We are a gadget brand that sells only online. We want a foldable camera quadcopter drone for first-time pilots; in this class, broken blades and arms cause most of our returns.

1. Volume is 100,000 a year. Works cost is at most €24, with one battery.
2. Folded, with the blades left out of the measurement, it fits 185 x 155 x 95 mm.
3. Ready to fly, it is at most 360 mm across either way, blade tips included.
4. Flying mass is 170 g. It must never reach the 250 g registration limit.
5. It runs on 3.7 V nominal, draws 24 W in hover and hovers for 16 minutes. At 3.7 V, full throttle lifts at least 1.6 times its weight.
6. It sends live pictures. On command the camera turns from level to straight down within 2 seconds. There is no other payload.
7. It holds its place indoors without satellite reception.
8. It senses obstacles ahead, behind and on both sides. We sell this sensor as an extra, so the customer fits it by hand and removes it with less than 25 N. Fitted backwards, it must do no harm.
9. An open arm holds against 4 N sideways at the motor and folds, undamaged, below 8 N.
10. It survives a landing that puts 4 N upward on each of its four feet at once, and a 15 N thumb on its underside.
11. The battery comes out by hand, charges outside the drone from a USB-C cable within 2.5 hours, and protects itself against overcharge and short circuit.
12. Our returns desk can change a blade or a complete arm with small cross-head screwdrivers and no soldering.
13. The maker moulds plastic toys. Its tools open in a straight line, without slides, and it assembles by hand.

---

**Loads that size the airframe**

1. I expect about 195 g (1.9 N), an estimate until parts can be weighed. Each rotor then carries 0.48 N in hover and about 1.0 N at full throttle on a fresh cell. Landing is the harder case. The foot's centre is 55.4 mm from the arm's pivot, so 4 N gives 222 N mm at each shoulder.

**Fitting 323 mm of rotors into a 155 mm carton**

2. The arms fold. A fixed frame 155 mm wide, with 25 mm motor pods, puts the motors 130 mm apart and limits the rotors to about 126 mm. Hover power goes roughly with one over diameter, so it needs 10 % more than my 139 mm rotors. The 16 minutes can't spare that.
3. The fold axes are vertical. An arm that folds up needs a latch against both thrust and the 222 N mm of landing; one that folds down hangs below the belly and adds height. About a vertical axis neither load turns the arm.
4. The pivots are 107 mm apart across and 128 mm along, and the rotor axes are 47.5 mm from them. Open, the motors stand 185 x 182 mm apart. Front arms swing back 120° and rear arms forward 133.5°, which leaves 11 mm between the folded pods.

**An arm that holds, then gives**

5. Each arm's root lies between the lower shell's shoulder and a separate upper plate. It turns on a moulded 5.6 mm post with a 2 mm screw down its middle. A metal bearing would add cost for a joint that only moves by hand.
6. An acetal ring in the root presses two noses onto a track under the plate, with a groove for the open arm and one for the folded arm. Each nose presses with 13 N on the track and 4.4 N in its groove, so the plastic rests at a third of its peak load. Release takes 2 x 13 N x 6.75 mm x tan(40° + 13° of friction) = 233 N mm, or 4.9 N at the motor. Balls and coil springs would do the same with more pieces to handle.

**A body slit open for its battery**

7. The shells are ABS with walls of 0.9 to 1.0 mm. ABS moulds cheaply.
8. The battery rails need mould windows in the bay's roof, because slides are not allowed. These cut the path between the rear shoulders. A cross rib, 0.9 mm thick and 3 to 4.5 mm high, carries the rear arms' moment across instead.

**Lift and sixteen minutes**

9. The motors are 1503 outrunners, 4000 rpm a volt, in direct drive on two ball bearings. Hover takes 5.4 mN m at 6,000 rpm, against 7 rated. At 3.7 V and 4.0 A the loop's 0.42 ohm leaves 2.0 V, or 8,100 rpm, and (8,100 / 6,000)² = 1.8 times the weight. On a fresh cell the torque is 2.4 x 4.8 = 11.5 mN m of the 12 peak. A larger rotor needs more torque for the same thrust, so 139 mm stays.
10. Hover draws 4 x 2.25 A x 65 % duty + 0.6 A = 6.5 A. The cell holds 1,800 mAh, weighs 34 g and can give 27 A. A larger one would add to a mass that is already over target.
11. The pack carries its own 30 A fuse, protection, thermistor and 1 A charger. It slides out rearward on rails, and a sprung pip holds it.

**A camera 12.7 mm above the floor**

12. One servo tilts the camera. A stabilised gimbal needs a motor and driver for every axis, which the cost aim excludes.
13. A servo on the tilt axis, beside the camera, would reach 13.4 + 16 = 29.4 mm from the middle, past the fuselage's side at 28.5 mm. I put it in the belly and link it by a wire rod between two 5.2 mm levers. A spring adds 2.6 N mm at most to keep the play on one side; the servo is rated at 10 N mm.
14. The belly cover carries the servo, the video board and a downward camera that holds position indoors. With the fork's upper half it becomes one unit, tested before it goes in.

**A sensor head the customer can pull off**

15. Four infrared lamps look out on four sides, and one receiver sits under a dome. The head's pedestal snaps into the roof with ramped hooks. Its plug has an off-centre key 1 mm longer than the pins, so a reversed head makes no contact.

**Wires through a turning joint**

16. Three 0.9 mm motor wires and two 0.6 mm light wires follow the pivot's tube, drop out of the root and run under a rib on the shoulder's floor. They twist as the arm turns. Motor and light each have a plug on the flight board, so an arm changes without soldering.
17. The power button works a main switch with no processor between.

**Making**

- Shells, covers, arms, plates and cases: injection moulded ABS. Split lines run through the tilt axis and the sensor ports, so those holes need no slides.
- Blades: moulded PA6, in two hands. Lenses: moulded polycarbonate. Detent rings and tilt crank: moulded acetal.
- Tilt rod: bent stainless wire. Tilt spring: wound spring steel.
- Foot pads, tapes and barometer foam: die-cut.
- Circuit boards: FR4, 0.8 mm thick.
- Bought: motors, servo, cameras, cell, connectors and 61 screws.

**Assembly**

1. Screw the motors into the arms; fit lens, light board and cover; press in the detent ring.
2. Set the arms on their posts, lay the wires and screw on the upper plates.
3. Build the camera unit, lift it into the belly, slide it back onto its hooks and screw it down.
4. Fit the flight board and plug in arms, servo and video board.
5. Hold the roof over the shell, plug in its two leads and close it with eight screws from below.
6. Fit blades, head and battery.

For service, a blade is one screw. An arm needs the battery out, the roof off, one upper plate off and two plugs pulled.

**Check against the brief**

- Volume: to be tested on the line; 61 screws a drone come to 6.1 million a year by hand.
- Cost: not costed. ABS, straight-opening tools, plain pivots and a single tilt axis serve it; 61 hand-driven screws work against it. A priced parts list and a timed assembly must show whether it keeps to €24.
- Folded size: met, 163.5 x 140 x 84.5 mm. Nothing holds the folded blades, so the carton must.
- Open size: met, 184.8 + 138.6 = 323 mm.
- Mass: 170 g missed, at an estimated 195 g; below 250 g met on that estimate. Before release, the missing 25 g must come out of boards, lightly loaded covers and motors, which must keep their torque, as the shoulders have no strength to spare. A weight list has to show whether they can give it, and dearer motors may be the price.
- Hover power: 6.5 A x 3.7 V = 24 W, to be tested.
- Hover time: missed. 1.8 Ah / 6.5 A = 16.6 minutes to empty, about 15 with a tenth left in the cell. At 170 g a motor needs 2.25 x 170 / 195 = 1.96 A, so hover takes at most 4 x 1.96 x 65 % + 0.6 = 5.7 A, and 1.62 Ah should last 17 minutes, to be timed at that weight.
- Lift: 1.8 times the weight at 3.7 V, to be tested.
- Live pictures: to be tested.
- Camera: 90° at 60° a second takes 1.5 seconds, met at the servo's rated speed. The housing passes 1.9 mm above the floor as it tilts, so the flight board must still be programmed to turn it level for every take-off and landing.
- Indoor hold and obstacle sensing: to be tested.
- Head: about 15 N to pull off, an estimate to be tested; reversed fitting met by the key.
- Arm hold: 4.9 N, between the 4 N it must hold and the 8 N below which it must fold; this, and folding without damage, are to be tested.
- Landing: to be tested. With 5 N under each motor, slightly more than this, I expect just under 40 MPa in the shell, close to what ABS bears, and up to 11 mm of give at the pods. That leaves nothing for weld lines, notches or repeated landings, so the shoulders and the cross rib need thicker walls or a stronger plastic, and the stress must be worked out again before tools are cut. The camera's fork is only 4.1 mm off the floor, so it touches down too: longer legs must keep it clear, or the load on fork and camera must be worked out.
- Thumb push: to be tested. Ledges in the hatch's rear corners back the belly cover.
- Battery: drawing it out by hand is to be tested. Charging 1.8 Ah at 1 A takes about 2 hours with the final taper, to be tested. Protection is on the pack's board; its cut-off on overcharge and short circuit isn't shown yet and needs a test.
- Battery contacts: full throttle on a fresh cell takes 4 x 4.8 + 0.6 = 19.8 A through two 10 A blades a pole, so they have no reserve. If the two share unevenly, one overheats: before release, plug and socket must carry 15 A a blade, which also matches the 30 A fuse, and may need more room at the bay's front. The model still has the 10 A blades, and its boards, covers and motors are not yet lightened.
- Repairs: met, as every screw is cross-head and an arm's wires end in two plugs.
- Straight-opening tools: met, by windows and split lines.

design.py (build123d, millimetres) builds the pieces and their assembly, and ends with product, the parts list, where each made piece names the folder of its shop programs. Its other words: bodies: what moves as one, the first standing still; joins: how the copies of a body hold; joints: a tree, each at 0 in the pose drawn; stops: copies that meet at the end of a range; loops: pins that close a linkage; followers: pushed along until they touch; springs: their two ends; cables: drawn only; order: each copy with the way it comes from, and how far; show: about six seconds of the product at work; limbs: a latch, tab or flap that bends as part of its piece; yearly: how many are made in a year; spec: the ratings, loads, sizes and flows of such a product; drives: what moves each axis; tools: tool points with their payload; balances: it walks, flies, swims or balances. Part 1 of 3:

FILE: design.py
"""Folding camera quadcopter, folded. x to its right, y forward, z up."""

import math
from functools import cache

from build123d import *


# Moulding
WALL, THIN, RIB, GLAZE = 1.0, 0.9, 0.9, 1.15  # lower shell and arms, covers and cases, ribs, lenses
DRAFT, RIB_DRAFT = 2, 0.75
GAP, PLAY = 0.1, 0.2  # a side, between pieces at rest and pieces that move
LEAD_IN = 0.3
BOARD = 0.8  # thickness of all circuit boards

# Cross-head screws for plastics, 1.4 and 2.0, and their bosses
SCREW, PILOT, CLEAR, BOSS = 1.4, 1.1, 1.6, 3.1
WELL, WELL_BOSS = 3.2, 5.2
PIVOT_SCREW, PIVOT_PILOT, PIVOT_CLEAR, PIVOT_WELL = 2.0, 1.55, 2.2, 4.6

# Skeleton. A corner is (side, end): +1 right or front, -1 left or rear.
CORNERS = {"front right": (1, 1), "rear left": (-1, -1), "front left": (-1, 1), "rear right": (1, -1)}
PIVOT_X, PIVOT_Y = 53.5, 64
SWEEP = 35  # of the shoulders and the open arms, from the cross axis
FOLD = {1: 120, -1: 133.5}  # swing of a front and a rear arm
ARM = 47.5  # pivot to rotor axis
UNDER, SEAM, NOSE_SEAM, SHOULDER_TOP = 25.5, 33, 38, 40.5
TILT_Y, TILT_Z, TILT = 73, 12.7, 90

# Shoulders
SHOULDER_R, SHOULDER_LONG, SHOULDER_EDGE = 10.4, 44, 1.4
SHOULDER_IN = {1: 28.6, -1: 25.5}  # x at which an upper plate ends under the roof
FORK_LOW, FORK_HIGH, PLATE = 28, 38, 1.0
STOP = 5.7  # behind the pivot, where the arm's corner meets the shoulder's wall
SHOULDER_SCREW, SHOULDER_DIMPLE = (-24.5, -5.8), (-17.5, 1)  # along and across the shoulder
POST, POST_TOP, THRUST_RING = 5.6, 37.1, 7.8
PIVOT_SEAT = 38.5
WIRE_GUIDE, WIRE_GAP = (-18, 0, 6), 1.1  # along, across and width of the rib that keeps the wires on the shoulder's floor; the room under it

# Detent: a sprung ring in each arm's root, whose two noses run on a grooved track under the plate.
DETENT_RING, DETENT_THICK, DETENT_TRACK = (9, 16), 1.2, (11.4, 15.6)  # bore and outside, thickness; inside and outside
DETENT_GROOVE, DETENT_PRELOAD, DETENT_RAMP, DETENT_CREST = 0.4, 0.2, 40, 0.9  # the ramp is measured from the track
DETENT_FEET, DETENT_FOOT, DETENT_PIN, DETENT_ROOM = [(0, s * sum(DETENT_RING) / 4) for s in (-1, 1)], 2.8, 1.8, 0.8  # the room is what the ring may dip
DETENT_Z = FORK_HIGH - PLAY - GAP - DETENT_THICK
DETENT_FLOOR = DETENT_Z - DETENT_ROOM

# Lower shell
HULL_X = 28.5
TAIL = [(23.6, -71, 14), (0, -73.8, 90)]
TAIL_START = -58.4
NOSE = [(14.5, 89.3, 5), (31, 73.5, 5), (34.3, 60, 20)]
CHIN, CHIN_Z, CHIN_BACK = [(12, 78, 3), (24, 71.5, 3), (26.5, 60, 14)], 30.5, 50
BELLY_Z, BELLY_X, BELLY_FRONT, BELLY_EDGE = 12.3, (24.2, 27.4), (54, 56), 3.4  # at the bottom and at the top
BELLY_BLEND = 0.8  # round the bay's front wall
BAY_X, BAY_ROOF, BAY_FRONT = 21.6, SEAM - WALL, 7.5
RAIL_X, RAILS = 19.6, [(-12, 6), (-51, -22)]
RAIL_RAMP = (1.0, 0.5)  # long and high, at each end of a rail
RAIL_STEP, RAIL_EYE, CHANNEL_END = (-42, -32, 25), (24.2, -37.5, 1.8), -64.5  # the eye's x, y and diameter
WIRE_NOTCH = (-57.5, -52.5, 28.5)
CROSS_RIB_Y, WEB_Y = -59, -33.5  # at the roots of the rear shoulders' two walls
CROSS_RIB = [(10, 36), (18, 37.5), (22, 37.5), (26.6, SEAM)]  # x and z of its top edge, which passes under the aerial
BOARD_LEDGE = 1.5  # how far two ribs reach under the flight board's front end
HATCH_X, HATCH_REAR, HATCH_TOP = 17, 12.5, 27.3
FINGER_NOTCH = (6, 2)
HATCH_LEDGE_Y, HATCH_LEDGE = 15.2, (2, 6.4)  # a ledge across each rear corner seats the belly cover against a push from below
PLUG_X, PLUG_EAR, PLUG_POST = 5.6, (8, BAY_FRONT + 1.3, BAY_FRONT + 2.5), 1.3  # the battery plug's half width; its ears' x, from y and to y; thickness of the posts behind them
ROOF_SCREWS = [(18.2, -61.5, 35), (24.6, 2.5, SEAM), (20, 46.3, SEAM), (23.4, 65, 34.5)]  # x, y, height of the joint face
SHELL_TABS = [-27, -9]  # y of the tabs that locate the roof
CATCH_Y, CATCH_D, CATCH_HIGH, CATCH_LONG, CATCH_WIDE = -39, 3, 1.0, 13, 10
CATCH_FLANK, CATCH_RIBS_Z, TONGUE, SLOT = 50, 27.8, 1.4, 1.0  # the flank is measured from upright: a ramp of 40 degrees

# Roof. Rows: y, the crease's x and z, the crown's z.
ROOF_ROWS = [(-80, 18.4, 43.9, 45.1), (-66, 19.2, 46.5, 47.9), (-50, 20, 48.5, 50.7), (-30, 20.8, 49.8, 52.5), (-5, 21, 50.3, 53), (20, 20.8, 50.2, 52.4), (45, 20.5, 49, 50.7), (70, 20.4, 46.9, 47.4), (95, 20.2, 42.4, 42.7)]
FLANK_DRAFT, CREASE_R, TAIL_R = 15, 1.2, 1.5
ROOF_OVER = 54.5  # a level clear above the crown
ROOF_PLANS = {
    SEAM: [*NOSE, (35, 22, 0), (37, -36.5, 0), *TAIL],
    41.5: [(14, 88.8, 5), (29.7, 74, 5), (32.6, 60, 20), (33.2, 25, 0), (36.5, -36, 0), (22.2, -69, 11), (0, -71.4, 90)],
    ROOF_OVER: [(12.6, 87, 5), (26.6, 74.6, 5), (28.6, 60, 20), (29.4, 30, 0), (35, -35, 0), (17.6, -59.8, 5), (0, -61.2, 90)],
}
FLARE_ROWS = [(0, 49.9, 47.4), (26, 49.6, 47.1), (50, 48.3, 45.7), (72, 46.2, 43.8), (95, 42, 40.2)]  # y, z at FLARE_IN and at FLARE_OUT
FLARE_IN, FLARE_OUT = 20.5, 37
FLARE_BACKS = {SEAM - 3: [(31, 5.8, 3), (34.3, 15, 30), (39, 29, 0)], 52: [(21.2, 15, 3), (25.2, 20.4, 30), (39, 46, 0)]}  # its rounded rear face, at two heights
FLARE_WALL = (7.6, 32.5)  # from y and to y, the wall that shuts it off
NOSE_BEVELS, BEVEL = [((0, 89, 42.5), 90), ((22, 81.5, 42.7), 46), ((-22, 81.5, 42.7), 134)], 24  # a point, and the bearing of its fall
FAIRING = [[(17, -65, 46.4), (23, -65.6, 43.8), (24.4, -66, 38.5)], [(18, -50, 48.4), (26.3, -52, 46.1), (31.8, -53, 38.5)], [(19, -31, 49.2), (29, -37.2, 47.1), (37, -41.2, 38.5)]]
SCOOP, SCOOP_DEEP, SCOOP_RISE = [(15.6, -31.8, 4.2), (18.4, -74, 0)], 2, 2.1  # its rim; depth at the front; degrees by which its floor runs out
SCOOP_FLOOR, SCOOP_Z = [(6.5, -46.5, 0.8), (16.4, -74, 0)], (53.5, 43.5)  # its walls, carried down; the heights of both outlines
RECESS, RECESS_Z = (18.8, 62.4, 92, 2), 45.2  # half width, from y, to y, corner
WINDOW_Y, WINDOW = 70.2, (30.5, 11.2)
BUTTON_Y, BUTTON_D, BUTTON_TOP = 36.3, 8.6, 51.4
BUTTON_FLANGE, BUTTON_TRAVEL, BUTTON_RIM = 5.4, 0.25, 0.7  # under its top; how far the flange stands out
SEAT_Z, SEAT = 50.4, 1.0  # height and thickness of the pedestal's seat

# Arms
ARM_LOW, ARM_HIGH, ROOT_R, ARM_NECK = FORK_LOW + PLAY, FORK_HIGH - PLAY, 10.2, (38, 8.1)
SPAR, SPAR_Y, SPAR_FOOT = 1.2, 3.85, [(6, 29.2), (10, 30.5), (14, 30.5), (25, 36)]  # thickness, inner face and lower edge (x, z)
BRACE_END, LEDGES = (10, 9), (22, 128, -128, -22)  # where the brace meets the wall; bearings of the ribs that the cover seats on
SLEEVE, SLEEVE_PLACE = (6, 3.4, 1.5), (14, 33.2)  # the motor leads' sleeve: length, height and width; x and z
WIRES_Y = -(SPAR_Y + SPAR + SLEEVE[2] / 2)
POD_R, POD_TOP, POD_BORE, MOTOR_Z = 12.3, 44, 10.2, 39.8
VENTS, VENT = [(x, y) for x in (20.5, 25.5, 30.5) for y in (-5.6, 5.6)], (3, 1)
LENS_X, LENS = 22.4, (16.6, 6.8)
LENS_FLANGE = 0.8
LIGHT, LIGHT_PINS, LIGHT_STAND = (24, 5), 20, 0.6  # light board, the pitch of its holes and its height over the lens
LIGHT_PADS = (-1.2, 1.2)  # plus and minus
COVER_TOP = ARM_LOW + WALL  # inner face of an arm's cover
LIGHT_Z = COVER_TOP + GLAZE + LIGHT_STAND
CAP_R, CAP_RIM, CAP_LOW = 11.3, 27.1, 25.7
CAP_SCREWS, CAP_JOINT = [(ARM + 2.2, y) for y in (-8, 8)], 30.4
LEG_TOP, LEG_FOOT = (3.6, 10.9, 5.4, 4), (5.3, 10.5, 4.2, 2.4)  # from and to along the arm, half width, outer corners
LEG_INNER = 1.6
PAD, PAD_SUNK, PAD_RIM = 1.0, 0.5, 1.0
POD_NOTCH, LEG_BLEND = (3, 3.5), 1.0  # wide, high
MOTOR_PAD, LEAD_HOLE = (4.2, 0.9), (-6.9, 3.8, 7.4)  # pads under the screws' heads, across and high; x and size of the hole that the motor's plug passes

# Motors 1503, 4000 rpm a volt, 9 teeth and 12 magnets
BELL_D, BELL_LOW, BELL_TOP, BELL_WALL = 18.6, 3.4, 9.6, 0.55
STATOR_D, STATOR_LOW, STATOR_HIGH, TEETH, POLES = 15, 4.1, 3, 9, 12
BASE_D, BASE_HIGH, TUBE_D, TUBE_TOP = 13.6, 2.2, 5.2, 7.6
SHAFT, BEARING_D, BEARING_HIGH, BEARINGS_Z = 1.5, 4, 2, (0.9, 5.6)  # bearings 681XZZ
MOTOR_HOLES = [(5 * math.cos(a), 5 * math.sin(a)) for a in map(math.radians, (0, 120, 240))]  # M1.6 on a 10 circle
BLADE_PITCH, BLADE_POST, BLADE_POST_HIGH = 9.6, 3.2, 4.4

# Blades. Rows: radius from the pivot, leading edge y and z, trailing edge y and z, thickness, camber; z from the bell's top.
ROOT_D, ROOT_HIGH, ROOT_WIDEST, BLADE_HEAD, EDGE = 6.4, 5.1, 3.4, (4.4, 0.7), 0.68
BLADE_ROWS = [(1.9, 2.0, 3.4, -2.0, 3.4, 1.9, 0), (5.5, 3.7, 4.2, -3.8, 2.6, 1.7, 0.1), (11, 6.1, 5.4, -6.3, 1.2, 1.3, 0.5), (19, 7.4, 5.6, -8.5, 0.3, 1.0, 0.8), (32, 7.4, 4.8, -9.1, 0.1, 0.85, 0.8), (47, 6.3, 3.9, -7.7, 0.9, 0.8, 0.6), (58, 5.0, 3.3, -5.2, 1.7, 0.75, 0.3), (64.5, 3.6, 3.0, -3.0, 2.2, 0.75, 0.15)]
BLADE_TIP_R = 1.2
BLADE_SEAT = BLADE_POST_HIGH - 0.15  # end play under the screw's head
BLADE_SWING = (-128, 128.5)  # back and forward from straight out, until it meets the other blade's root
ROTOR_POSE = {"front right": (126, 38, 22), "rear left": (82, 199, 231), "front left": (14, 141, 182), "rear right": (121, -5, -47)}

# Sensor head
PEDESTAL, PEDESTAL_TOP, PEDESTAL_Z = (15.1, -12.6, 21, 4.5), (11.9, -7.6, 17.8, 3.5), (55.3, 62.9)  # half width, from y, to y, corner
NECK = (11, -6.2, 17, 2.5)
NECK_WINDOW = (16, 8)  # in its floor, for the plug's lead
HEAD_X, HEAD_Y, HEAD_SEAM, HEAD_HALF, HEAD_EDGE = 16.3, (-8.7, 13.3, 23.6), 73.3, 6.0, 2.2
BAND, DISH, DISH_DEEP = 0.65, [(10.5, HEAD_Y[1], 0), (6, -4.5, 7)], 0.3
HEAD_MID, PORT_D, PORT_COLLAR, DOME_D, DOME_TOP = 7.5, 3.2, 7.2, 5.2, 84.5
BAFFLE = 6.4  # bore of the tube that screens the receiver from the lamps
IR_Z, HEAD_SCREWS, NECK_SCREWS = 69.9, [(x, y) for x, y in ((-7.2, -2.2), (7.2, 13.2))], [(7.2, -2.2), (-7.2, 13.2)]
HOOK_X, HOOK_Y, HOOK_WIDE, BARB, BARB_RAMP = 8.4, 5.5, 6, 0.6, 50  # the ramp lets the head be pulled off
HOOK_Z, HOOK_FREE, HOOK_THICK, HOOK_WINDOW = SEAT_Z - SEAT + 0.05, 10, 1.3, 2.2
PLUG, PLUG_HIGH = (7.4, 3.2), 5  # four poles at 1.25 pitch
PLUG_KEY = (2.9, 0.6, 2, 4)  # x, thickness, width and length of its key, which leads the pins and so keeps a reversed head off the contacts

# Belly cover and camera bracket
COVER_Z, NECK_Y, FORK_Y, FORK_X, SLOT_X = 11.5, 52.3, 57.5, 18.3, 13.4
CHEEK_R, CHEEK_X, CHEEK_CAP_R, CHEEK_CAP_X = 8.6, 19.1, 6.0, 21.3
CHEEK_RING = (7.2, 0.5)  # radius and height of the step between cheek and cap
COVER_RIBS, COVER_RIB_HIGH = (-7.5, -4.5, -1.5, 1.5, 4.5, 7.5), 1.5
COIL_X, COIL_Y, COIL_R, COIL_LONG, CROSS_COIL_Y, CROSS_COIL_R = 12.5, 28.8, 4.1, 22, 45.8, 3.8
FLOW_Y, TURRET, TURRET_Z = 31, (6.8, 6.2), 7.3
COVER_VENTS = [(x, y) for x in (-12.4, 12.4) for y in (44, 49)] + [(x, 15.2) for x in (-10, 10)] + [(x, 18) for x in (-6, 0, 6)] + [(x, 39.6) for x in (-6, 6)]
COVER_HOOKS = [(x, HATCH_REAR) for x in (-11.4, 11.4)]
VIDEO_Z, VIDEO, VIDEO_SCREWS = 16, (15.5, 13.8, 40.4), [(-13, 16), (13, 16)]
MODULE_SCREWS, DECK_SCREW, DECK = [(-10, 52.8), (10, 52.8)], (-14.2, 46.5), (-16.5, 13, 29.2)
SERVO_Y, SERVO_Z, SERVO = 43, 22.1, (-4.6, 11.4, 16, 8.2)  # output axis; case from x, to x, long, thick
SERVO_LUG, CRADLE = (7.9, 1, 2.7), (3.4, 2.4, 4.5)  # x, thickness and length of its lugs; width and length of the two forked posts, and how far they hold a lug
CRADLE_POSTS = [(SERVO_LUG[0], SERVO_Y + 4 - SERVO[2] / 2 + s * (SERVO[2] / 2 + GAP + CRADLE[1] / 2)) for s in (-1, 1)]
CRANK, CRANK_X, LEVER, ROD_D, ROD_X = 5.2, 14.5, 1.6, 0.8, 16.6
TRUNNION, TRUNNION_COLLAR, SQUARE, SQUARE_PRESS = 5, 7, 2.6, 0.06
# A torsion spring on the left trunnion turns the camera nose down with 2.6 N mm when level and 1.3 when straight down, and so keeps all play on one side
SPRING_WIRE, SPRING_R, SPRING_TURNS, SPRING_PITCH, SPRING_WOUND = 0.3, 3, 5, 0.35, 180  # wound up by so many degrees when the camera is level
SPRING_X, SPRING_LEGS, SPRING_BEND, SPRING_POST = -14.9, (2, 10), 0.6, (4.4, -17.6, 0.5)  # the post's diameter, its end, and its slot
RIBBON_SLOT, RIBBON_RISE = (7.6, 2.6), 12.5  # passes the flat cable's plug; height of the fork's notch over the tilt axis

# Camera housing, from the tilt axis
CAMERA_X, CAMERA_HALF, CAMERA_EDGE, CAMERA_FRONT, CAMERA_BACK = 13.1, 8.6, 3, 8.3, 12
CAMERA_BEVEL = 1.5  # of the front edges, which clear the floor by 1.9 as it tilts
CAMERA_SCREWS, HOOD_D = [(-9.2, -5.2), (9.2, -5.2)], 6.4
HOOD = (0, HOOD_D / 2 + 0.6 - CAMERA_HALF)
RIBBON_Z = -2.2
CAMERA_LENS, CAMERA_BLOCK, CAMERA_SEAT = 6.2, (8.5, 4.5), 2  # barrel, holder, and where the holder lies before the axis

# Battery
PACK_X, PACK_TOP, PACK_LID, PACK_FRONT = 27.6, BAY_ROOF - PLAY, UNDER - PLAY, BAY_FRONT - 0.2
PACK_TAIL, PACK_LOW = -64, 12.5  # from here back the tray rises into the bay; its underside
PACK_LEVELS = [(PACK_TOP, 0), (PACK_LID, 1.1), (15.5, 3.3), (13.4, 4.2), (PACK_LOW, 6.0)]  # z, inset
CELL, CELL_Y, TAPE = (34, 50, 10), -34, 0.5  # 103450
CELL_Z = PACK_LOW + THIN + TAPE
LUGS, LUG_LONG, LUG_HIGH, LUG_RAMP = (-3.5, -41.5), 17, 1.6, (1.6, 0.9)  # long enough to bridge the gap between the rails; the ramp's length and height
WELD_LAND, GRIPS, GRIP = 0.5, (-63, -60, -57, -54), (22, 1.3, 0.7)  # the ledge under the lid's rim; y and size of the ribs that a thumb draws the pack by
PACK_BOARD_Z, PACK_BOARD, PACK_SCREWS = 25.3, (17, -19, 4.4), [(-14, -4.4), (14, -4.4)]
BLADE_Z, CONTACT_PITCH, USB_X, PACK_TONGUE = 28.4, 2.5, 11.4, (-5.4, 6.1)

# Flight board
FLIGHT_Z, FLIGHT = 36.5, (21.4, -47, 42)
FLIGHT_SCREWS = [(x * s, y) for x, y in ((16, -43.8), (16, 0)) for s in (-1, 1)]
SWITCH_BODY, SWITCH_PLUNGER, SWITCH_KEY = (6, 3.4), (3.5, 5.5), (2.4, 7.3)  # across, and height over the board
BAROMETER, FOAM, FOAM_TAPE = (0, -14.6), (10, 2), (4, 1.5)  # the pad's diameter and thickness; the bore and thickness of the ring under it
SOCKET_DEEP, SOCKET_HIGH, PLUG_OUT = 5, 2.4, 1.5
MOTOR_POLES, LIGHT_POLES, SIGNAL_POLES = (3, 2.0), (2, 1.25), (4, 1.25)  # count, pitch
MOTOR_SOCKET, LIGHT_SOCKET = (17, 32.5), (17, 39.1)  # x and y of their mouths
SIGNAL_SOCKETS = {"head": (0, -27, -90, 1), "light": (0, 41.5, 90, -1), "servo": (8.5, 41.5, 90, -1), "video": (-8.5, 41.5, 90, -1)}  # mouth, bearing, side of the board
VIDEO_SOCKET, CAMERA_SOCKET, AERIAL_PAD = (-7, 19.5), (-9, 34), (-COIL_X, 22)
RADIO_PAD, PLUG_PINS_Y, SOCKET_PINS_Y, CONTACT_PIN = (-9, -44.8), 10.3, 1.5, 1.3
CELL_PADS = [(-13.4, 1.8), (-9.2, -4)]  # plus and minus, on the pack board
CHARGE_LAMP, CHARGE_HOLE = (14.6, -17), 2  # and the hole over it in the lid
THERMISTOR, THERMISTOR_Y, THERMISTOR_PADS = (4, 6, 0.5), -38, [(x, -17.4) for x in (-3.2, -1.4)]  # its size, where it is stuck on the cell, and its leads' pads


def slope(degrees):
    return math.tan(math.radians(degrees))


def turned(point, degrees):
    """A point of the plan, turned about the origin."""
    c, s = math.cos(math.radians(degrees)), math.sin(math.radians(degrees))
    return (point[0] * c - point[1] * s, point[0] * s + point[1] * c, *point[2:])


def both(half):
    """The corners of a symmetric outline from those of its right half."""
    return [*half, *((-c[0], *c[1:]) for c in reversed(half) if c[0])]


def pairs(places):
    return [(s * p[0], *p[1:]) for p in places for s in (-1, 1)]


def rect(x0, x1, y0, y1, r=0):
    return [(x0, y0, r), (x1, y0, r), (x1, y1, r), (x0, y1, r)]


def centred(x, y, long, wide, r=0):
    return rect(x - long / 2, x + long / 2, y - wide / 2, y + wide / 2, r)


def outline(corners, z=0, inset=0, plane=Plane.XY):
    """A sketch through corners (x, y, radius), moved in by inset, at height z over the plane."""
    if sum(a[0] * b[1] - b[0] * a[1] for a, b in zip(corners, [*corners[1:], corners[0]])) < 0:
        corners = corners[::-1]
    points, bends = [Vector(c[0], c[1], z) for c in corners], []
    for k, corner in enumerate(corners):
        a, b = (points[k] - points[k - 1]).normalized(), (points[(k + 1) % len(points)] - points[k]).normalized()
        turn = math.atan2(a.cross(b).Z, a.dot(b))
        tip = points[k] + Vector(-a.Y - b.Y, a.X + b.X) * (inset / (1 + a.dot(b)))
        radius = max(corner[2] - inset * math.copysign(1, turn), 0.25) if len(corner) > 2 and corner[2] else 0
        reach = radius * math.tan(abs(turn) / 2)
        bends.append((tip - a * reach, a, tip + b * reach))
    edges = []
    for (start, way, end), following in zip(bends, [*bends[1:], bends[0]]):
        if (end - start).length > 1e-6:
            edges.append(Edge.make_tangent_arc(start, way, end))
        if (following[0] - end).length > 1e-6:
            edges.append(Edge.make_line(end, following[0]))
    return Face(Wire(edges)).moved(plane.location)


def stack(corners, levels, mode=Mode.ADD, plane=Plane.XY):
    """Feature: one outline lofted through levels (z, inset)."""
    loft([outline(corners, z, inset, plane) for z, inset in levels], ruled=True, mode=mode)


def drafted(corners, z0, z1, inset=0, draft=DRAFT, mode=Mode.ADD, plane=Plane.XY):
    """Feature: an outline at z0, extruded to z1 and narrowing by the draft (widening, if that is negative)."""
    if draft:
        stack(corners, [(z0, inset), (z1, inset + abs(z1 - z0) * slope(draft))], mode, plane)
    else:
        extrude(outline(corners, z0, inset, plane), z1 - z0, dir=plane.z_dir, mode=mode)


def pegs(places, d, z0, z1, draft=RIB_DRAFT, mode=Mode.ADD, plane=Plane.XY):
    """Feature: round bosses or cored holes, d across at z0 and narrowing to z1 by the draft."""
    radii = (d / 2, d / 2 - abs(z1 - z0) * slope(draft))
    with Locations(*[plane.location * Pos(p[0], p[1], (z0 + z1) / 2) for p in places]):
        if draft:
            Cone(*(radii if z1 > z0 else radii[::-1]), abs(z1 - z0), mode=mode)
        else:
            Cylinder(d / 2, abs(z1 - z0), mode=mode)


def pilots(places, mouth, floor, d=PILOT, plane=Plane.XY):
    """Feature: cored pilot holes with a lead-in."""
    pegs(places, d, mouth, floor, 0, Mode.SUBTRACT, plane)
    pegs(places, d + 2 * LEAD_IN, mouth, mouth + math.copysign(LEAD_IN + 0.05, floor - mouth), 45, Mode.SUBTRACT, plane)


def wells(places, joint, mouth, plane=Plane.XY):
    """Feature: counterbores from the mouth up to a wall short of the joint face, and the screws' holes."""
    way = math.copysign(1, joint - mouth)
    pegs(places, WELL, joint - way * WALL, mouth, -RIB_DRAFT, Mode.SUBTRACT, plane)
    pegs(places, CLEAR, joint + way * GAP, joint - way * 2 * WALL, 0, Mode.SUBTRACT, plane)


def turned_about(axis, profile, mode=Mode.ADD, plane=Plane.XZ):
    """Feature: a profile, drawn on the plane, revolved about the axis."""
    revolve(outline(profile, plane=plane), axis, mode=mode)


def ramped(start, end, back, face, ramp):
    """Side view of a rail or lug: its running face leads in by a ramp at each end."""
    toe = face - math.copysign(ramp[1], face - back)
    return [(start, back), (end, back), (end, toe), (end - ramp[0], face), (start + ramp[0], face), (start, toe)]


def on_shoulder(corner, points):
    """Points given along and across a shoulder, from its pivot, in the plan of the product."""
    return [(corner[0] * (PIVOT_X + p[0]), corner[1] * (PIVOT_Y + p[1]), *p[2:]) for p in (turned(p, SWEEP) for p in points)]


def shoulder_plan(corner):
    r = SHOULDER_R
    return on_shoulder(corner, [(-SHOULDER_LONG, -r, 0), (r, -r, r), (r, r, r), (-SHOULDER_LONG + 8, r, 0)])


def fork_plan(corner):
    """What the arm sweeps of the shoulder's walls: from the open stop round to the folded arm's inner side."""
    folded = [turned(p, -FOLD[corner[1]]) for p in ((0, -ROOT_R), (ARM_NECK[0], -ARM_NECK[1]))]
    return on_shoulder(corner, [(14, 14), (-STOP, 14), (-STOP, 7.6), *folded, (14, -32)])


def bevelled(seam, face, wall=0):
    """Levels of a shoulder's half from the seam to its bevelled face; with wall, of the room inside."""
    way = math.copysign(1, face - seam)
    lean = (abs(face - seam) - SHOULDER_EDGE) * slope(DRAFT)
    return [(seam - way * wall, wall - wall * slope(DRAFT)), (face - way * (SHOULDER_EDGE + 0.4 * wall), wall + lean), (face - way * wall, SHOULDER_EDGE + lean + 0.4 * wall)]


def roof_section(row, wall):
    y, x, z, crown = row
    foot, crease = Vector(HULL_X + slope(FLANK_DRAFT) * 2 - wall, y, SEAM - 2 - wall / 2), Vector(x - 0.7 * wall, y, z - 1.1 * wall)
    left = lambda p: Vector(-p.X, p.Y, p.Z)
    rise = Vector(-slope(FLANK_DRAFT), 0, 1)
    face = Face(Wire([Edge.make_tangent_arc(foot, rise, crease), Edge.make_three_point_arc(crease, (0, y, crown - 1.1 * wall), left(crease)), Edge.make_tangent_arc(left(foot), left(rise), left(crease)).reversed(), Edge.make_line(left(foot), foot)]))
    return face.fillet_2d(CREASE_R - wall / 2, [v for v in face.vertices() if v.Z > SEAM])


@cache
def roof_back(wall=0):
    """The fuselage's long back, with its two creases."""
    with BuildPart() as back:
        loft([roof_section(row, wall) for row in ROOF_ROWS])
    return back.part


def roof_flares(wall):
    """The wider front part, whose rounded rear faces stand out from the flanks like air intakes."""
    with BuildPart() as flares:
        loft([outline(both([(FLARE_IN - 4, inner + (inner - outer) * 4 / (FLARE_OUT - FLARE_IN) - wall - 0.3), (FLARE_OUT, outer - wall), (FLARE_OUT, SEAM - 3)]), -y, plane=Plane.XZ) for y, inner, outer in FLARE_ROWS])
        loft([outline(both([*plan, (plan[-1][0], 100, 0)]), z, 1.1 * wall) for z, plan in FLARE_BACKS.items()], ruled=True, mode=Mode.INTERSECT)
        with Locations((0, 0, SEAM)):
            Box(2 * (FLARE_IN - 1.5), 200, 60, mode=Mode.SUBTRACT)
    return flares.part


def roof_fairing(wall):
    """The faceted blister over the right rear shoulder."""
    rows = [[Vector(x - 0.7 * wall, y + (1 - k) * 1.1 * wall, z - wall) for x, y, z in row] for k, row in enumerate(FAIRING)]
    with BuildPart() as fairing:
        ends = [(Plane(a, z_dir=(b - a).cross(c - a)), a, b, c) for a, b, c in rows]
        loft([Face(Wire.make_polygon([a, b, c, plane.intersect(Axis((a.X, 0, c.Z), (0, 1, 0)))])) for plane, a, b, c in ends], ruled=True)
        for foot in fairing.faces().group_by(Axis.Z)[0]:
            extrude(foot, foot.center().Z - SEAM + wall, dir=(0, 0, -1))
    return fairing.part


def roof_scoop(wall):
    """The shallow dish in the tail."""
    with BuildPart() as scoop:
        loft([outline(both(plan), z - wall, -0.6 * wall) for plan, z in zip((SCOOP, SCOOP_FLOOR), SCOOP_Z)], ruled=True)
        add(Pos(0, 0, -SCOOP_DEEP) * roof_back(wall).rotate(Axis((0, SCOOP[0][1], ROOF_ROWS[3][3]), (-1, 0, 0)), SCOOP_RISE), mode=Mode.SUBTRACT)
    return scoop.part


@cache
def roof_body(wall=0):
    """The roof's outside; with wall, the room inside it."""
    with BuildPart() as skirt:
        loft([outline(both(plan), z - (wall if z == SEAM else 0), wall * (1 if z == SEAM else 1.1)) for z, plan in ROOF_PLANS.items()])
    with BuildPart() as roof:
        add(roof_back(wall))
        add(skirt.part, mode=Mode.INTERSECT)
        if not wall:
            fillet([e for e in roof.edges() if e.center().Y < TAIL_START - 6 and abs(e.center().X) < 1 and e.center().Z > SHOULDER_TOP], TAIL_R)
        add(roof_flares(wall) & skirt.part)
        for point, bearing in NOSE_BEVELS:
            normal = Vector(*turned((slope(BEVEL), 0), bearing), 1).normalized()
            split(bisect_by=Plane(Vector(point) - normal * wall, z_dir=normal), keep=Keep.BOTTOM)
        add(roof_fairing(wall))
        add(roof_fairing(wall).mirror(Plane.YZ))
        add(roof_scoop(wall), mode=Mode.SUBTRACT)
        drafted(rect(-RECESS[0], *RECESS), RECESS_Z - wall, ROOF_OVER, 1 - wall, -15, Mode.SUBTRACT)
        drafted(rect(-PEDESTAL[0], *PEDESTAL), SEAT_Z - wall * SEAT / THIN, ROOF_OVER + 2, -GAP - wall, -DRAFT, Mode.SUBTRACT)
    return roof.part


def roof_notches():
    """Where the shoulders and the chin come through the roof's skirt."""
    with BuildPart() as notches:
        for corner in CORNERS.values():
            stack(shoulder_plan(corner), [(z + GAP * (z > SEAM), inset - GAP) for z, inset in [(SEAM - 1, -slope(DRAFT)), *bevelled(SEAM, SHOULDER_TOP)[1:]]])
        drafted(rect(-45, 45, PIVOT_Y - 8, 100), SEAM - 1, NOSE_SEAM)
    return notches.part


def roof_frame():
    """Screw bosses, the walls that shut off the flares, and the collars of button and socket."""
    with BuildPart() as frame:
        for x, y, joint in ROOF_SCREWS:
            pegs(pairs([(x, y)]), BOSS, joint, ROOF_OVER, -RIB_DRAFT)
        for s in (-1, 1):
            drafted(rect(s * (HULL_X - WALL), s * HULL_X, *FLARE_WALL), SEAM, ROOF_OVER - 2, draft=-RIB_DRAFT)
            drafted(rect(s * ROOF_SCREWS[1][0], s * HULL_X, ROOF_SCREWS[1][1] - 1, ROOF_SCREWS[1][1] + 1), SEAM + 1.5, ROOF_OVER - 2, draft=-RIB_DRAFT)
        drafted(centred(0, HOOK_Y, *PLUG, 0.3), SEAT_Z - 5, ROOF_OVER, -THIN - LEAD_IN, -RIB_DRAFT)
        pegs([(0, BUTTON_Y)], BUTTON_D + 2 * (PLAY + WALL + LEAD_IN), BUTTON_TOP - BUTTON_FLANGE + PLAY, ROOF_OVER, -RIB_DRAFT)
        add(roof_body(WALL / 2), mode=Mode.INTERSECT)
    return frame.part


def make_roof():
    collar, window = BUTTON_TOP - BUTTON_FLANGE + PLAY, HOOK_THICK + BARB + 1
    with BuildPart() as roof:
        add(roof_body())
        add(roof_body(THIN), mode=Mode.SUBTRACT)
        add(roof_notches(), mode=Mode.SUBTRACT)
        add(roof_frame())
        for x, y, joint in ROOF_SCREWS:
            pilots(pairs([(x, y)]), joint, joint + 4.8)
        drafted(centred(0, WINDOW_Y, *WINDOW, WINDOW[1] / 2), RECESS_Z - 2, RECESS_Z + 1, -GAP, 0, Mode.SUBTRACT)
        pegs([(0, BUTTON_Y)], BUTTON_D + 2 * PLAY + GAP, collar, ROOF_OVER, 0.6, Mode.SUBTRACT)
        pegs([(0, BUTTON_Y)], BUTTON_D + 2 * (PLAY + LEAD_IN) + GAP, collar, collar + 3 * LEAD_IN, 20, Mode.SUBTRACT)
        drafted(centred(0, HOOK_Y, *PLUG, 0.3), SEAT_Z + 1, SEAT_Z - 6, -GAP, -RIB_DRAFT, Mode.SUBTRACT)
        for x, y in pairs([(HOOK_X + GAP - window / 2, HOOK_Y)]):
            drafted(centred(x, y, window, HOOK_WIDE + 2 * PLAY), SEAT_Z - 2, SEAT_Z + 1, draft=0, mode=Mode.SUBTRACT)
    return roof.part


def bay_body(grow=0):
    """The battery's room under the lower shell; grown, the walls round it."""
    lean = (BAY_ROOF - UNDER) * slope(1)
    section = both([(BAY_X - lean + 1.2 * grow, BAY_ROOF + grow), (BAY_X + 1.2 * grow, UNDER + grow), (40, UNDER + grow), (40, 0)])
    with BuildPart() as bay:
        extrude(outline(section, -20, plane=Plane.XZ), 110, dir=(0, -1, 0))
        split(bisect_by=Plane((0, BAY_FRONT + grow, BAY_ROOF), z_dir=(0, -1, -slope(DRAFT))), keep=Keep.TOP)
    return bay.part


def belly_body(wall):
    with BuildPart() as belly:
        loft([outline(both([(x, y, 4), (x, 4, 0)]), z, wall) for x, y, z in zip(BELLY_X, BELLY_FRONT, (BELLY_Z + wall, CHIN_Z + 1.5))], ruled=True)
        fillet(belly.edges().group_by(Axis.Z)[0].sort_by(Axis.Y)[1:], BELLY_EDGE - wall)
        if not wall:
            split(bisect_by=Plane((0, BAY_FRONT, BAY_ROOF), z_dir=(0, 1, slope(DRAFT))), keep=Keep.TOP)
            fillet(belly.faces().sort_by(Axis.Y)[0].edges().sort_by(Axis.Z)[:-1], BELLY_BLEND)
    return belly.part


@cache
def hull_body(wall=0):
    """The lower shell's outside; with wall, the room inside it."""
    with BuildPart() as hull:
        stack(both([(HULL_X, CHIN_BACK, 0), (HULL_X, TAIL_START, 0), *TAIL]), bevelled(SEAM, UNDER, wall))
        for corner in CORNERS.values():
            stack(shoulder_plan(corner), bevelled(SEAM, UNDER, wall))
        add(belly_body(wall))
        chin = [(CHIN, CHIN_Z + wall, 0.5 * wall), ([(x - 0.5, y - 0.5, r) for x, y, r in NOSE], NOSE_SEAM - 2 + 0.5 * wall, wall), (NOSE, NOSE_SEAM + wall, wall)]
        loft([outline(both([*plan, (plan[-1][0] - 4, CHIN_BACK - 3, 0)]), z, inset) for plan, z, inset in chin], ruled=True)
        if wall:
            drafted(rect(-35, 35, -90, CHANNEL_END + wall - WALL), UNDER - 1, SEAM + 2, mode=Mode.SUBTRACT)
        add(bay_body(wall), mode=Mode.SUBTRACT)
    return hull.part


def hatch_body():
    """The opening for the camera unit, in the belly's floor and front."""
    with BuildPart() as hatch:
        drafted(both([(HATCH_X, 62, 0), (HATCH_X, HATCH_REAR, 3)]), HATCH_TOP, BELLY_Z - 1, -GAP / 2, -RIB_DRAFT)
        drafted(rect(-FINGER_NOTCH[0], FINGER_NOTCH[0], HATCH_REAR - FINGER_NOTCH[1], HATCH_REAR + 1, 0.5), BELLY_Z + 3, BELLY_Z - 1, draft=-RIB_DRAFT)
    return hatch.part


def bay_windows():
    """Openings in the bay's roof over the rails, the wire notches and the connector's notch; the core shuts off through them."""
    with BuildPart() as windows:
        for s in (-1, 1):
            for y0, y1 in RAILS:
                drafted(rect(s * (RAIL_X - 0.2), s * (BAY_X + 0.05), y0 - 0.2, y1 + 0.2), UNDER + WALL - RAIL_RAMP[1], SEAM + 1, draft=-RIB_DRAFT)
            drafted(rect(s * (BAY_X - 0.6), s * (BAY_X + 2), *WIRE_NOTCH[:2]), WIRE_NOTCH[2], SEAM + 1, draft=-DRAFT)
        drafted(rect(-PLUG_X - PLAY, PLUG_X + PLAY, BAY_FRONT - PLAY, BAY_FRONT + 2), BLADE_Z - 2.2, SEAM + 1, draft=-RIB_DRAFT)
    return windows.part


def shoulder_ties():
    """A rib across the bay's roof carries the rear arms' moment from side to side; it and a web a side tie the shoulders' walls to the bay's."""
    section = both([*CROSS_RIB, *((HULL_X - inset, min(z, SEAM)) for z, inset in bevelled(SEAM, UNDER, WALL - PLAY))])
    with BuildPart() as ties:
        for y, top in ((CROSS_RIB_Y, max(z for _, z in CROSS_RIB)), (WEB_Y, SEAM)):
            drafted(centred(0, y, 2 * HULL_X, RIB), top, UNDER, draft=-0.6)
        extrude(outline(section, plane=Plane.XZ), PIVOT_Y, dir=(0, -1, 0), mode=Mode.INTERSECT)
        add(bay_body(WALL / 2), mode=Mode.SUBTRACT)
    return ties.part


def hull_frame():
    """What stands inside the lower shell: screw wells, board bosses, locating tabs, the battery plug's pocket and the camera unit's shelf."""
    with BuildPart() as frame:
        for (x, y, joint), foot in zip(ROOF_SCREWS, (BAY_ROOF + 0.5, UNDER + 0.8, BELLY_Z + 0.8, CHIN_Z + 0.8)):
            pegs(pairs([(x, y)]), WELL_BOSS, joint, foot, -RIB_DRAFT)
        pegs(FLIGHT_SCREWS, BOSS, FLIGHT_Z, BAY_ROOF + 0.5, -RIB_DRAFT)
        for s in (-1, 1):
            x, y, _ = ROOF_SCREWS[2]
            drafted(rect(s * (x - RIB / 2), s * (x + RIB / 2), FLIGHT[2] - BOARD_LEDGE, y - 2.2), FLIGHT_Z, BELLY_Z + 0.8, draft=-0.6)  # carries the board's front end
            x, y = PLUG_EAR[0] + GAP + PLAY, PLUG_EAR[2] + GAP  # the plug's ear lies between the bay's wall and a post, which takes the push of the pack
            drafted(rect(s * x, s * (x + RIB), BAY_FRONT + 0.9, y + PLUG_POST), BLADE_Z + 1.5, BELLY_Z + 0.8, draft=-0.6)
            stack(rect(s * (FINGER_NOTCH[0] + 0.4), s * (x + RIB - GAP), y, y + PLUG_POST), [(BELLY_Z + 0.8, -0.16), (BLADE_Z - LEAD_IN, 0), (BLADE_Z, LEAD_IN)])
            for y, wide in (*((y, RIB) for y in SHELL_TABS), (ROOF_SCREWS[1][1], 3.6)):
                drafted(rect(s * (HULL_X - WALL - 1.5), s * (HULL_X - 0.7), y - wide / 2, y + wide / 2), SEAM, UNDER + SHOULDER_EDGE - 0.4, draft=-RIB_DRAFT)
            for y in SHELL_TABS:
                drafted(rect(s * (HULL_X - WALL - 2.6), s * (HULL_X - WALL - 0.5), y - RIB / 2, y + RIB / 2), SEAM + 1.5, UNDER + 0.8, draft=-RIB_DRAFT)
        drafted(rect(0.5 - HATCH_X, HATCH_X - 0.5, MODULE_SCREWS[0][1] - 2.8, BELLY_FRONT[1] - 0.9), HATCH_TOP + WALL, HATCH_TOP, draft=0)
    return frame.part


def make_lower_shell():
    with BuildPart() as shell:
        add(hull_body())
        add(hull_body(WALL), mode=Mode.SUBTRACT)
        for corner in CORNERS.values():
            drafted(fork_plan(corner), FORK_LOW, SEAM + 1, draft=-DRAFT, mode=Mode.SUBTRACT)
            drafted(shoulder_plan(corner), SEAM, NOSE_SEAM + 1, -GAP, -DRAFT, Mode.SUBTRACT)
        drafted(rect(-32, 32, CHIN_BACK - 6, CHIN_BACK), SEAM, NOSE_SEAM + 1, draft=0, mode=Mode.SUBTRACT)
        add(hull_frame())
        add(shoulder_ties())
        add(hatch_body(), mode=Mode.SUBTRACT)
        add(bay_windows(), mode=Mode.SUBTRACT)
        for s in (-1, 1):
            drafted(centred(s * HATCH_X, HATCH_LEDGE_Y, *HATCH_LEDGE), TILT_Z + GAP, TILT_Z + GAP + WALL)
            for y0, y1 in RAILS:
                extrude(outline(ramped(y0, y1, UNDER, UNDER + WALL, RAIL_RAMP), s * RAIL_X, plane=Plane.YZ), BAY_X + 0.5 - RAIL_X, dir=(s, 0, 0))
            drafted(rect(s * (RAIL_X - 1), s * RAIL_STEP[2], *RAIL_STEP[:2]), UNDER - 1, UNDER + LEAD_IN, draft=0, mode=Mode.SUBTRACT)
        pegs(pairs([RAIL_EYE]), RAIL_EYE[2], UNDER, UNDER + WALL + GAP, 0, Mode.SUBTRACT)
        pivots = [on_shoulder(corner, [(0, 0)])[0] for corner in CORNERS.values()]
        pegs(pivots, THRUST_RING, ARM_LOW, UNDER + 0.8, 0)
        pegs(pivots, POST, ARM_LOW, POST_TOP - LEAD_IN, 0.6)
        pegs(pivots, POST - 2 * (POST_TOP - LEAD_IN - ARM_LOW) * slope(0.6), POST_TOP - LEAD_IN, POST_TOP, 45)
        pilots(pivots, POST_TOP, UNDER + 2 * WALL, PIVOT_PILOT)
        plate_screws = [on_shoulder(corner, [SHOULDER_SCREW])[0] for corner in CORNERS.values()]
        pegs(plate_screws, WELL_BOSS, SEAM, UNDER + 0.8, -RIB_DRAFT)
        wells(plate_screws, SEAM, UNDER - 1)
        for (x, y, joint), mouth in zip(ROOF_SCREWS, (BAY_ROOF - 0.1, UNDER - 1, BELLY_Z - 1, CHIN_Z - 1)):
            wells(pairs([(x, y)]), joint, mouth)
        pegs([on_shoulder(corner, [SHOULDER_DIMPLE])[0] for corner in CORNERS.values()], 2.6, UNDER, UNDER + LEAD_IN, 60, Mode.SUBTRACT)
        pilots(FLIGHT_SCREWS, FLIGHT_Z, FLIGHT_Z - 3.7)
        pegs(MODULE_SCREWS, CLEAR, HATCH_TOP - 1, HATCH_TOP + 2, 0, Mode.SUBTRACT)
        pegs([(0, CATCH_Y)], CATCH_D + 2 * WALL, SEAM, SEAM + CATCH_HIGH, 45)
        pegs([(0, CATCH_Y)], CATCH_D + GAP, BAY_ROOF, BAY_ROOF + CATCH_HIGH - PLAY + 0.05, CATCH_FLANK, Mode.SUBTRACT)
    return shell.part


def detent_cam(crest, inner, outer, blunt):
    """Two radial ridges, on +x and -x, with their crest at that height: the ring's noses, and the plate's grooves."""
    deep, middle = DETENT_GROOVE + DETENT_PRELOAD + 2 * PLAY, sum(DETENT_TRACK) / 4
    flank = [(blunt / 2, crest, 0.4), (blunt / 2 + deep / slope(DETENT_RAMP), crest - deep, 0)]
    with BuildPart() as cam:
        for s in (-1, 1):
            loft([outline(both([(y * r / middle, z, corner) for y, z, corner in flank]), s * r, plane=Plane.YZ) for r in (inner, outer)], ruled=True)
    return cam.part


def make_detent_ring():
    """Stands on two pinned feet and bends between them; drawn free, its noses the preload into their grooves."""
    (bore, outside), tip = DETENT_RING, -DETENT_ROOM - THIN - LEAD_IN
    with BuildPart() as ring:
        pegs([(0, 0)], outside, 0, DETENT_THICK, 0)
        pegs([(0, 0)], bore, 0, DETENT_THICK, 0, Mode.SUBTRACT)
        add(detent_cam(FORK_HIGH + DETENT_GROOVE + DETENT_PRELOAD - DETENT_Z, DETENT_TRACK[0] / 2 - PLAY, outside / 2 - PLAY - GAP, DETENT_CREST))
        pegs(DETENT_FEET, DETENT_FOOT, 0, -DETENT_ROOM, 0)
        pegs(DETENT_FEET, DETENT_PIN, -DETENT_ROOM, tip + LEAD_IN, 0)
        pegs(DETENT_FEET, DETENT_PIN, tip + LEAD_IN, tip, 45)
    return ring.part


def plate_body(corner, wall=0):
    with BuildPart() as body:
        stack(shoulder_plan(corner), bevelled(SEAM, SHOULDER_TOP, wall))
        split(bisect_by=Plane((corner[0] * SHOULDER_IN[corner[1]], 0, SEAM), z_dir=(corner[0], 0, -slope(DRAFT))), keep=Keep.TOP)
    return body.part


def detent_track(corner):
    """The ring under a plate on which the noses run, grooved for the open and the folded arm."""
    pivot, relief = on_shoulder(corner, [(0, 0)])[0], 0.15  # the noses bear on the flanks, clear of the groove's floor
    grooves = detent_cam(FORK_HIGH + DETENT_GROOVE + relief, DETENT_TRACK[0] / 2 - 0.5, DETENT_TRACK[1] / 2 + 0.5, DETENT_CREST - 2 * relief / slope(DETENT_RAMP))
    with BuildPart() as track:
        pegs([pivot], DETENT_TRACK[1], FORK_HIGH, SHOULDER_TOP - 0.8, 0)
        pegs([pivot], DETENT_TRACK[0], FORK_HIGH, SHOULDER_TOP - 0.8, 0, Mode.SUBTRACT)
        for swing in (0, FOLD[corner[1]]):
            with Locations(Pos(*pivot) * Rot(0, 0, corner[0] * corner[1] * (SWEEP - swing))):
                add(grooves, mode=Mode.SUBTRACT)
    return track.part


def shoulder_plate(corner):
    """The upper half of a shoulder, with the detent's track and the rib over the wires."""
    pivot, screw = on_shoulder(corner, [(0, 0), SHOULDER_SCREW])
    with BuildPart() as plate:
        add(plate_body(corner))
        add(plate_body(corner, PLATE), mode=Mode.SUBTRACT)
        drafted(fork_plan(corner), FORK_HIGH, SEAM - 1, draft=-DRAFT, mode=Mode.SUBTRACT)
        add(detent_track(corner))
        pegs([pivot], PIVOT_WELL + 2 * PLATE, FORK_HIGH, SHOULDER_TOP - 0.8, 0)
        pegs([pivot], POST - PLAY, POST_TOP, FORK_HIGH, 0)
        pegs([screw], BOSS, SEAM, SHOULDER_TOP - 0.8, -RIB_DRAFT)
        drafted(on_shoulder(corner, centred(*WIRE_GUIDE[:2], RIB, WIRE_GUIDE[2])), UNDER + WALL + WIRE_GAP, SHOULDER_TOP - 0.8, draft=-0.6)
        pilots([screw], SEAM, SEAM + 4.8)
        pegs([pivot], PIVOT_WELL, PIVOT_SEAT, SHOULDER_TOP, 0, Mode.SUBTRACT)
        pegs([pivot], PIVOT_CLEAR, POST_TOP, PIVOT_SEAT, 0, Mode.SUBTRACT)
    return plate.part


def make_front_right_plate():
    return shoulder_plate(CORNERS["front right"])


def make_front_left_plate():
    return shoulder_plate(CORNERS["front left"])


def make_rear_right_plate():
    return shoulder_plate(CORNERS["rear right"])


def make_rear_left_plate():
    return shoulder_plate(CORNERS["rear left"])


def arm_plan(stop_corner=True):
    """The arm from its round root to the pod; the stop corner is on its left."""
    (x, y), r = ARM_NECK, ROOT_R
    end = [(x + 4, -y + 4 * (r - y) / x), (x + 4, y - 4 * (r - y) / x)]
    root = [(-r, -r - r * (r - y) / x, r - 0.05)]
    if not stop_corner:
        return [*root, *end, (-r, r + r * (r - y) / x, r - 0.05)]
    return [(-STOP, 0), (0, -r), *end, (0, r), (-STOP, r)]


@cache
def arm_body(wall=0):
    """An arm's outside; with wall, the room inside it."""
    low, high, lean = ARM_LOW - wall, ARM_HIGH - wall, slope(DRAFT)
    with BuildPart() as arm:
        stack(arm_plan(), [(low, wall - wall * lean), (high - 0.6, wall + (high - 0.6 - ARM_LOW) * lean), (high, wall + 0.6 + (high - ARM_LOW) * lean)])
        r = ROOT_R - 0.05 - wall
        turned_about(Axis.Z, [(0, low), (r + wall * lean, low), (r - (high - ARM_LOW) * lean, high, 1.5 - wall), (0, high)])
        r, top = POD_R - wall, MOTOR_Z - wall if wall else POD_TOP
        rim = [(r - (top - ARM_LOW) * lean, top)] if wall else [(r - (top - 1.2 - ARM_LOW) * lean, top - 1.2), (POD_BORE + 0.5, top), (POD_BORE, top), (POD_BORE - 0.15, MOTOR_Z)]
        turned_about(Axis((ARM, 0, 0), (0, 0, 1)), [(ARM + x, z) for x, z in [(0, low), (r + wall * lean, low), *rim, (0, rim[-1][1])]])
    return arm.part

def pod_notch():
    """At the pod's tip."""
    with BuildPart() as notch:
        drafted(centred(ARM + POD_R - 0.5, 0, 3, POD_NOTCH[0]), ARM_LOW - 1, ARM_LOW + POD_NOTCH[1])
    return notch.part


def detent_recess(grow=0):
    """The ring's room in the root's top, which the plate covers."""
    with BuildPart() as recess:
        pegs([(0, 0)], DETENT_RING[1] + 2 * (PLAY + grow), DETENT_FLOOR - grow, ARM_HIGH + 1, -RIB_DRAFT)
        pegs([(0, 0)], POST + 2 * (GAP + WALL + PLAY - grow), DETENT_FLOOR - grow, ARM_HIGH + 1, RIB_DRAFT, Mode.SUBTRACT)
    return recess.part


def arm_frame():
    """Inside an arm: a spar and a brace that tie the pivot's tube to the walls, and the ribs that the cover seats on."""
    top, low, (x, y), end = ARM_HIGH - 0.8, COVER_TOP, BRACE_END, SPAR_FOOT[-1][0]
    with BuildPart() as frame:
        drafted([(0, -POST / 2), (4, -SPAR_Y), (end, -SPAR_Y), (end, -SPAR_Y - SPAR), (1.6, -SPAR_Y - SPAR), (-1, -POST / 2 - 0.6)], top, low, draft=0.6)
        extrude(outline([(SPAR_FOOT[0][0], ARM_LOW), *SPAR_FOOT, (end + 1, SPAR_FOOT[-1][1]), (end + 1, ARM_LOW)], plane=Plane.XZ), ROOT_R, dir=(0, -1, 0), mode=Mode.SUBTRACT)
        drafted([(0.6, POST / 2), (x + SPAR, y), (x - 3.4, y), (x - 3.4, y - 1.3), (-0.4, POST / 2 + 0.8)], top, low, draft=0.6)
        for bearing in LEDGES:
            drafted([(ARM + p[0], p[1]) for p in (turned(p, bearing) for p in rect(POD_BORE, POD_R - WALL + 0.2, -RIB / 2, RIB / 2))], low, MOTOR_Z - 0.8, draft=-0.6)
    return frame.part


def make_arm_a():
    """Front right and rear left arm, with the motor pod. The wires leave its root downward, beside the pivot's tube."""
    cup, motor = ROOT_R - WALL, [(ARM + x, y) for x, y in MOTOR_HOLES]
    with BuildPart() as arm:
        add(arm_body())
        add(arm_body(WALL), mode=Mode.SUBTRACT)
        add(pod_notch(), mode=Mode.SUBTRACT)
        pegs([(0, 0)], 2 * cup, DETENT_FLOOR - THIN, ARM_HIGH - 0.8, 0)
        drafted([(4.4, -cup + 0.2), (4.4, cup - 0.2), (-STOP + 0.6, cup + 0.2), (-STOP + 0.6, 0), (0, -cup)], DETENT_FLOOR - THIN, ARM_HIGH - 0.8, draft=0)  # runs the recess's wall into the arm's
        pegs([(0, 0)], POST + 2 * (GAP + WALL), ARM_LOW, ARM_HIGH - 0.8, -0.6)
        add(arm_frame())
        add(detent_recess(), mode=Mode.SUBTRACT)
        pegs(DETENT_FEET, DETENT_PIN - 0.04, DETENT_FLOOR, DETENT_FLOOR - THIN - GAP, 0, Mode.SUBTRACT)
        pegs([(0, 0)], POST + 2 * GAP, ARM_LOW, ARM_HIGH, 0.6, Mode.SUBTRACT)
        pegs([(0, 0)], POST + 2 * (GAP + LEAD_IN), ARM_LOW, ARM_LOW + 2 * LEAD_IN, 45, Mode.SUBTRACT)
        for x, y in VENTS:
            drafted(centred(x, y, *VENT), ARM_HIGH + 1, ARM_HIGH - 2, draft=0, mode=Mode.SUBTRACT)
        holders = [(LENS_X + s * LIGHT_PINS / 2, 0) for s in (-1, 1)]
        pegs(holders[1:], BOSS + 0.2, LIGHT_Z + BOARD, ARM_HIGH - 0.8, -RIB_DRAFT)
        pegs(holders[1:], 1.5, LIGHT_Z + BOARD, ARM_HIGH - WALL - 0.5, 0, Mode.SUBTRACT)
        drafted(centred(holders[0][0] + 3.2, 0, RIB, 4), LIGHT_Z + BOARD, ARM_HIGH - 0.8, draft=-RIB_DRAFT)
        pegs(CAP_SCREWS, BOSS, CAP_JOINT, MOTOR_Z - 0.8, -RIB_DRAFT)
        for x, y in CAP_SCREWS:
            drafted([(ARM + p[0], p[1]) for p in (turned(p, math.degrees(math.atan2(y, x - ARM))) for p in rect(9, POD_R - WALL + 0.2, -0.9, 0.9))], CAP_JOINT, MOTOR_Z - 0.8, draft=-RIB_DRAFT)
        pilots(CAP_SCREWS, CAP_JOINT, CAP_JOINT + 4.8)
        pegs(motor, MOTOR_PAD[0], MOTOR_Z - WALL - MOTOR_PAD[1], MOTOR_Z - 0.8, 0)
        pegs(motor, 1.8, MOTOR_Z + 1, MOTOR_Z - 3, 0, Mode.SUBTRACT)
        pegs([(ARM, 0)], BEARING_D + 0.6, MOTOR_Z + 1, MOTOR_Z - 2, 0, Mode.SUBTRACT)
        drafted(centred(ARM + LEAD_HOLE[0], 0, *LEAD_HOLE[1:], 1), MOTOR_Z + 1, MOTOR_Z - WALL - 0.1, draft=0, mode=Mode.SUBTRACT)
    return arm.part


def make_arm_b():
    """Front left and rear right arm."""
    with BuildPart() as arm:
        add(make_arm_a())
        mirror(about=Plane.XZ, mode=Mode.REPLACE)
    return arm.part


@cache
def cap_body(wall=0):
    """The domed cap under a pod, with the leg blended into it; with wall, the room inside."""
    top = ARM_LOW + (2 if wall else 0)
    with BuildPart() as cap:
        with BuildSketch(Plane.XZ):
            with BuildLine():
                brim = (ARM + CAP_R - 1.6 * wall, CAP_RIM + 0.8 * wall) if wall else (ARM + 1.2 * CAP_R, CAP_LOW + 1.44 * (CAP_RIM - CAP_LOW))  # trimmed after blending
                Polyline(brim, (brim[0] + GAP, top), (ARM, top), (ARM, CAP_LOW + wall))
                TangentArc((ARM, CAP_LOW + wall), brim, tangent=(1, 0))
            make_face()
        revolve(axis=Axis((ARM, 0, 0), (0, 0, 1)))
        loft([outline(leg_plan(LEG_TOP), ARM_LOW - 0.1 + 2 * wall, wall * 1.05), outline(leg_plan(LEG_FOOT), PAD - PAD_SUNK + wall * 1.7, wall)], ruled=True)
        if not wall:
            fillet([e for e in cap.edges() if CAP_LOW < e.center().Z < CAP_RIM and e.bounding_box().min.X > ARM + 1], LEG_BLEND)
            pegs([(ARM, 0)], 2 * CAP_R, top, 0, 0.6, Mode.INTERSECT)
    return cap.part


def leg_plan(size, x=ARM, corner=LEG_INNER):
    inner, outer, half, r = size
    return [(x + inner, -half, corner), (x + outer, -half, r), (x + outer, half, r), (x + inner, half, corner)]


def cap_bosses():
    with BuildPart() as bosses:
        pegs(CAP_SCREWS, WELL_BOSS, ARM_LOW, CAP_LOW, 0)
        add(cap_body(), mode=Mode.INTERSECT)
        pegs(CAP_SCREWS, WELL_BOSS, CAP_JOINT, ARM_LOW, 0)
    return bosses.part


def cap_ribs():
    """They carry the leg's walls on through the cap, to the screws and the rim."""
    inner, _, half, _ = LEG_TOP
    with BuildPart() as ribs:
        drafted(rect(ARM + inner, ARM + inner + WALL, -half, half), CAP_JOINT - 1, CAP_LOW + 0.9, draft=-RIB_DRAFT)
        for s in (-1, 1):
            drafted(rect(ARM - 7.6, ARM + 8.2, s * (half - 0.4), s * (half - 0.4 + WALL)), CAP_JOINT - GAP, CAP_LOW + 1.2, draft=-RIB_DRAFT)
    return ribs.part


def make_arm_cover():
    """The arm's slotted underside, the pod's cap and the leg."""
    (x, y), start = ARM_NECK, 4.6
    half = lambda at: ROOT_R - (ROOT_R - y) * at / x - WALL - GAP - 0.05
    with BuildPart() as cover:
        drafted([(start, -half(start)), (x + 1, -half(x + 1)), (x + 1, half(x + 1)), (start, half(start))], COVER_TOP, ARM_LOW, draft=0)
        pegs([(ARM, 0)], 2 * (POD_R - WALL - GAP - 0.05), COVER_TOP, ARM_LOW, 0)
        add(cap_body())
        add(cap_body(WALL), mode=Mode.SUBTRACT)
        add(cap_bosses())
        add(cap_ribs())
        wells(CAP_SCREWS, CAP_JOINT, CAP_LOW - 1)
        pegs([(ARM + LEG_TOP[1] + POD_NOTCH[0] / 2, 0)], POD_NOTCH[0], COVER_TOP, CAP_LOW - 1, 0, Mode.SUBTRACT)  # carries the pod's notch on
        drafted(centred(LENS_X, 0, *LENS, LENS[1] / 2), ARM_LOW - 1, ARM_LOW + 2, -GAP, 0, Mode.SUBTRACT)
        for vent in VENTS:
            drafted(centred(*vent, *VENT), ARM_LOW - 1, ARM_LOW + 2, draft=0, mode=Mode.SUBTRACT)
        drafted(leg_plan(LEG_FOOT), PAD - PAD_SUNK - 0.1, PAD, PAD_RIM - GAP / 2, 0, Mode.SUBTRACT)
    return cover.part


PAD_PLAN = leg_plan((LEG_FOOT[0] + PAD_RIM, LEG_FOOT[1] - PAD_RIM, LEG_FOOT[2] - PAD_RIM, LEG_FOOT[3] - PAD_RIM), 0, LEG_INNER - PAD_RIM)


def make_foot_pad():
    with BuildPart() as pad:
        extrude(outline(PAD_PLAN), PAD)
    return pad.part


def lens(size, proud, stand):
    """A light's window, face down, its flange on z = 0: a hollow oval with two pins for the light board."""
    oval, pins = centred(0, 0, *size, size[1] / 2), pairs([(LIGHT_PINS / 2, 0)])
    with BuildPart() as window:
        drafted(oval, 0, GLAZE, -LENS_FLANGE, 0)
        drafted(centred(0, 0, LIGHT[0], 3.6, 0.5), 0, GLAZE, draft=0)
        stack(oval, [(0, 0), (-proud + 0.4, 0.03), (-proud, 0.45)])
        drafted(oval, GLAZE + GAP, GLAZE - proud, GLAZE, 0, Mode.SUBTRACT)
        low = GLAZE if size[0] < LIGHT_PINS else GLAZE - proud
        pegs(pins, 2.6, GLAZE + stand, low, -RIB_DRAFT)
        pegs(pins, 1.3, GLAZE + stand, GLAZE + stand + BOARD + 0.8, 0)
    return window.part


def make_arm_lens():
    return lens(LENS, WALL + GAP, LIGHT_STAND)


def make_blue_window():
    return lens(WINDOW, THIN + 0.3, LIGHT_STAND)


def blade_section(row):
    x, y0, z0, y1, z1, thick, camber = row
    nose, tail, crest = Vector(x, y0, z0), Vector(x, y1, z1), Vector(x, y0 + 0.45 * (y1 - y0), z0 + 0.45 * (z1 - z0) + camber)
    edge, half = Vector(0, 0, max(EDGE, thick - 1.0) / 2), Vector(0, 0, thick / 2)
    return Face(Wire([Edge.make_spline([nose + edge, crest + half, tail + edge]), Edge.make_line(tail + edge, tail - edge), Edge.make_spline([tail - edge, crest - half, nose - edge]), Edge.make_line(nose - edge, nose + edge)]))
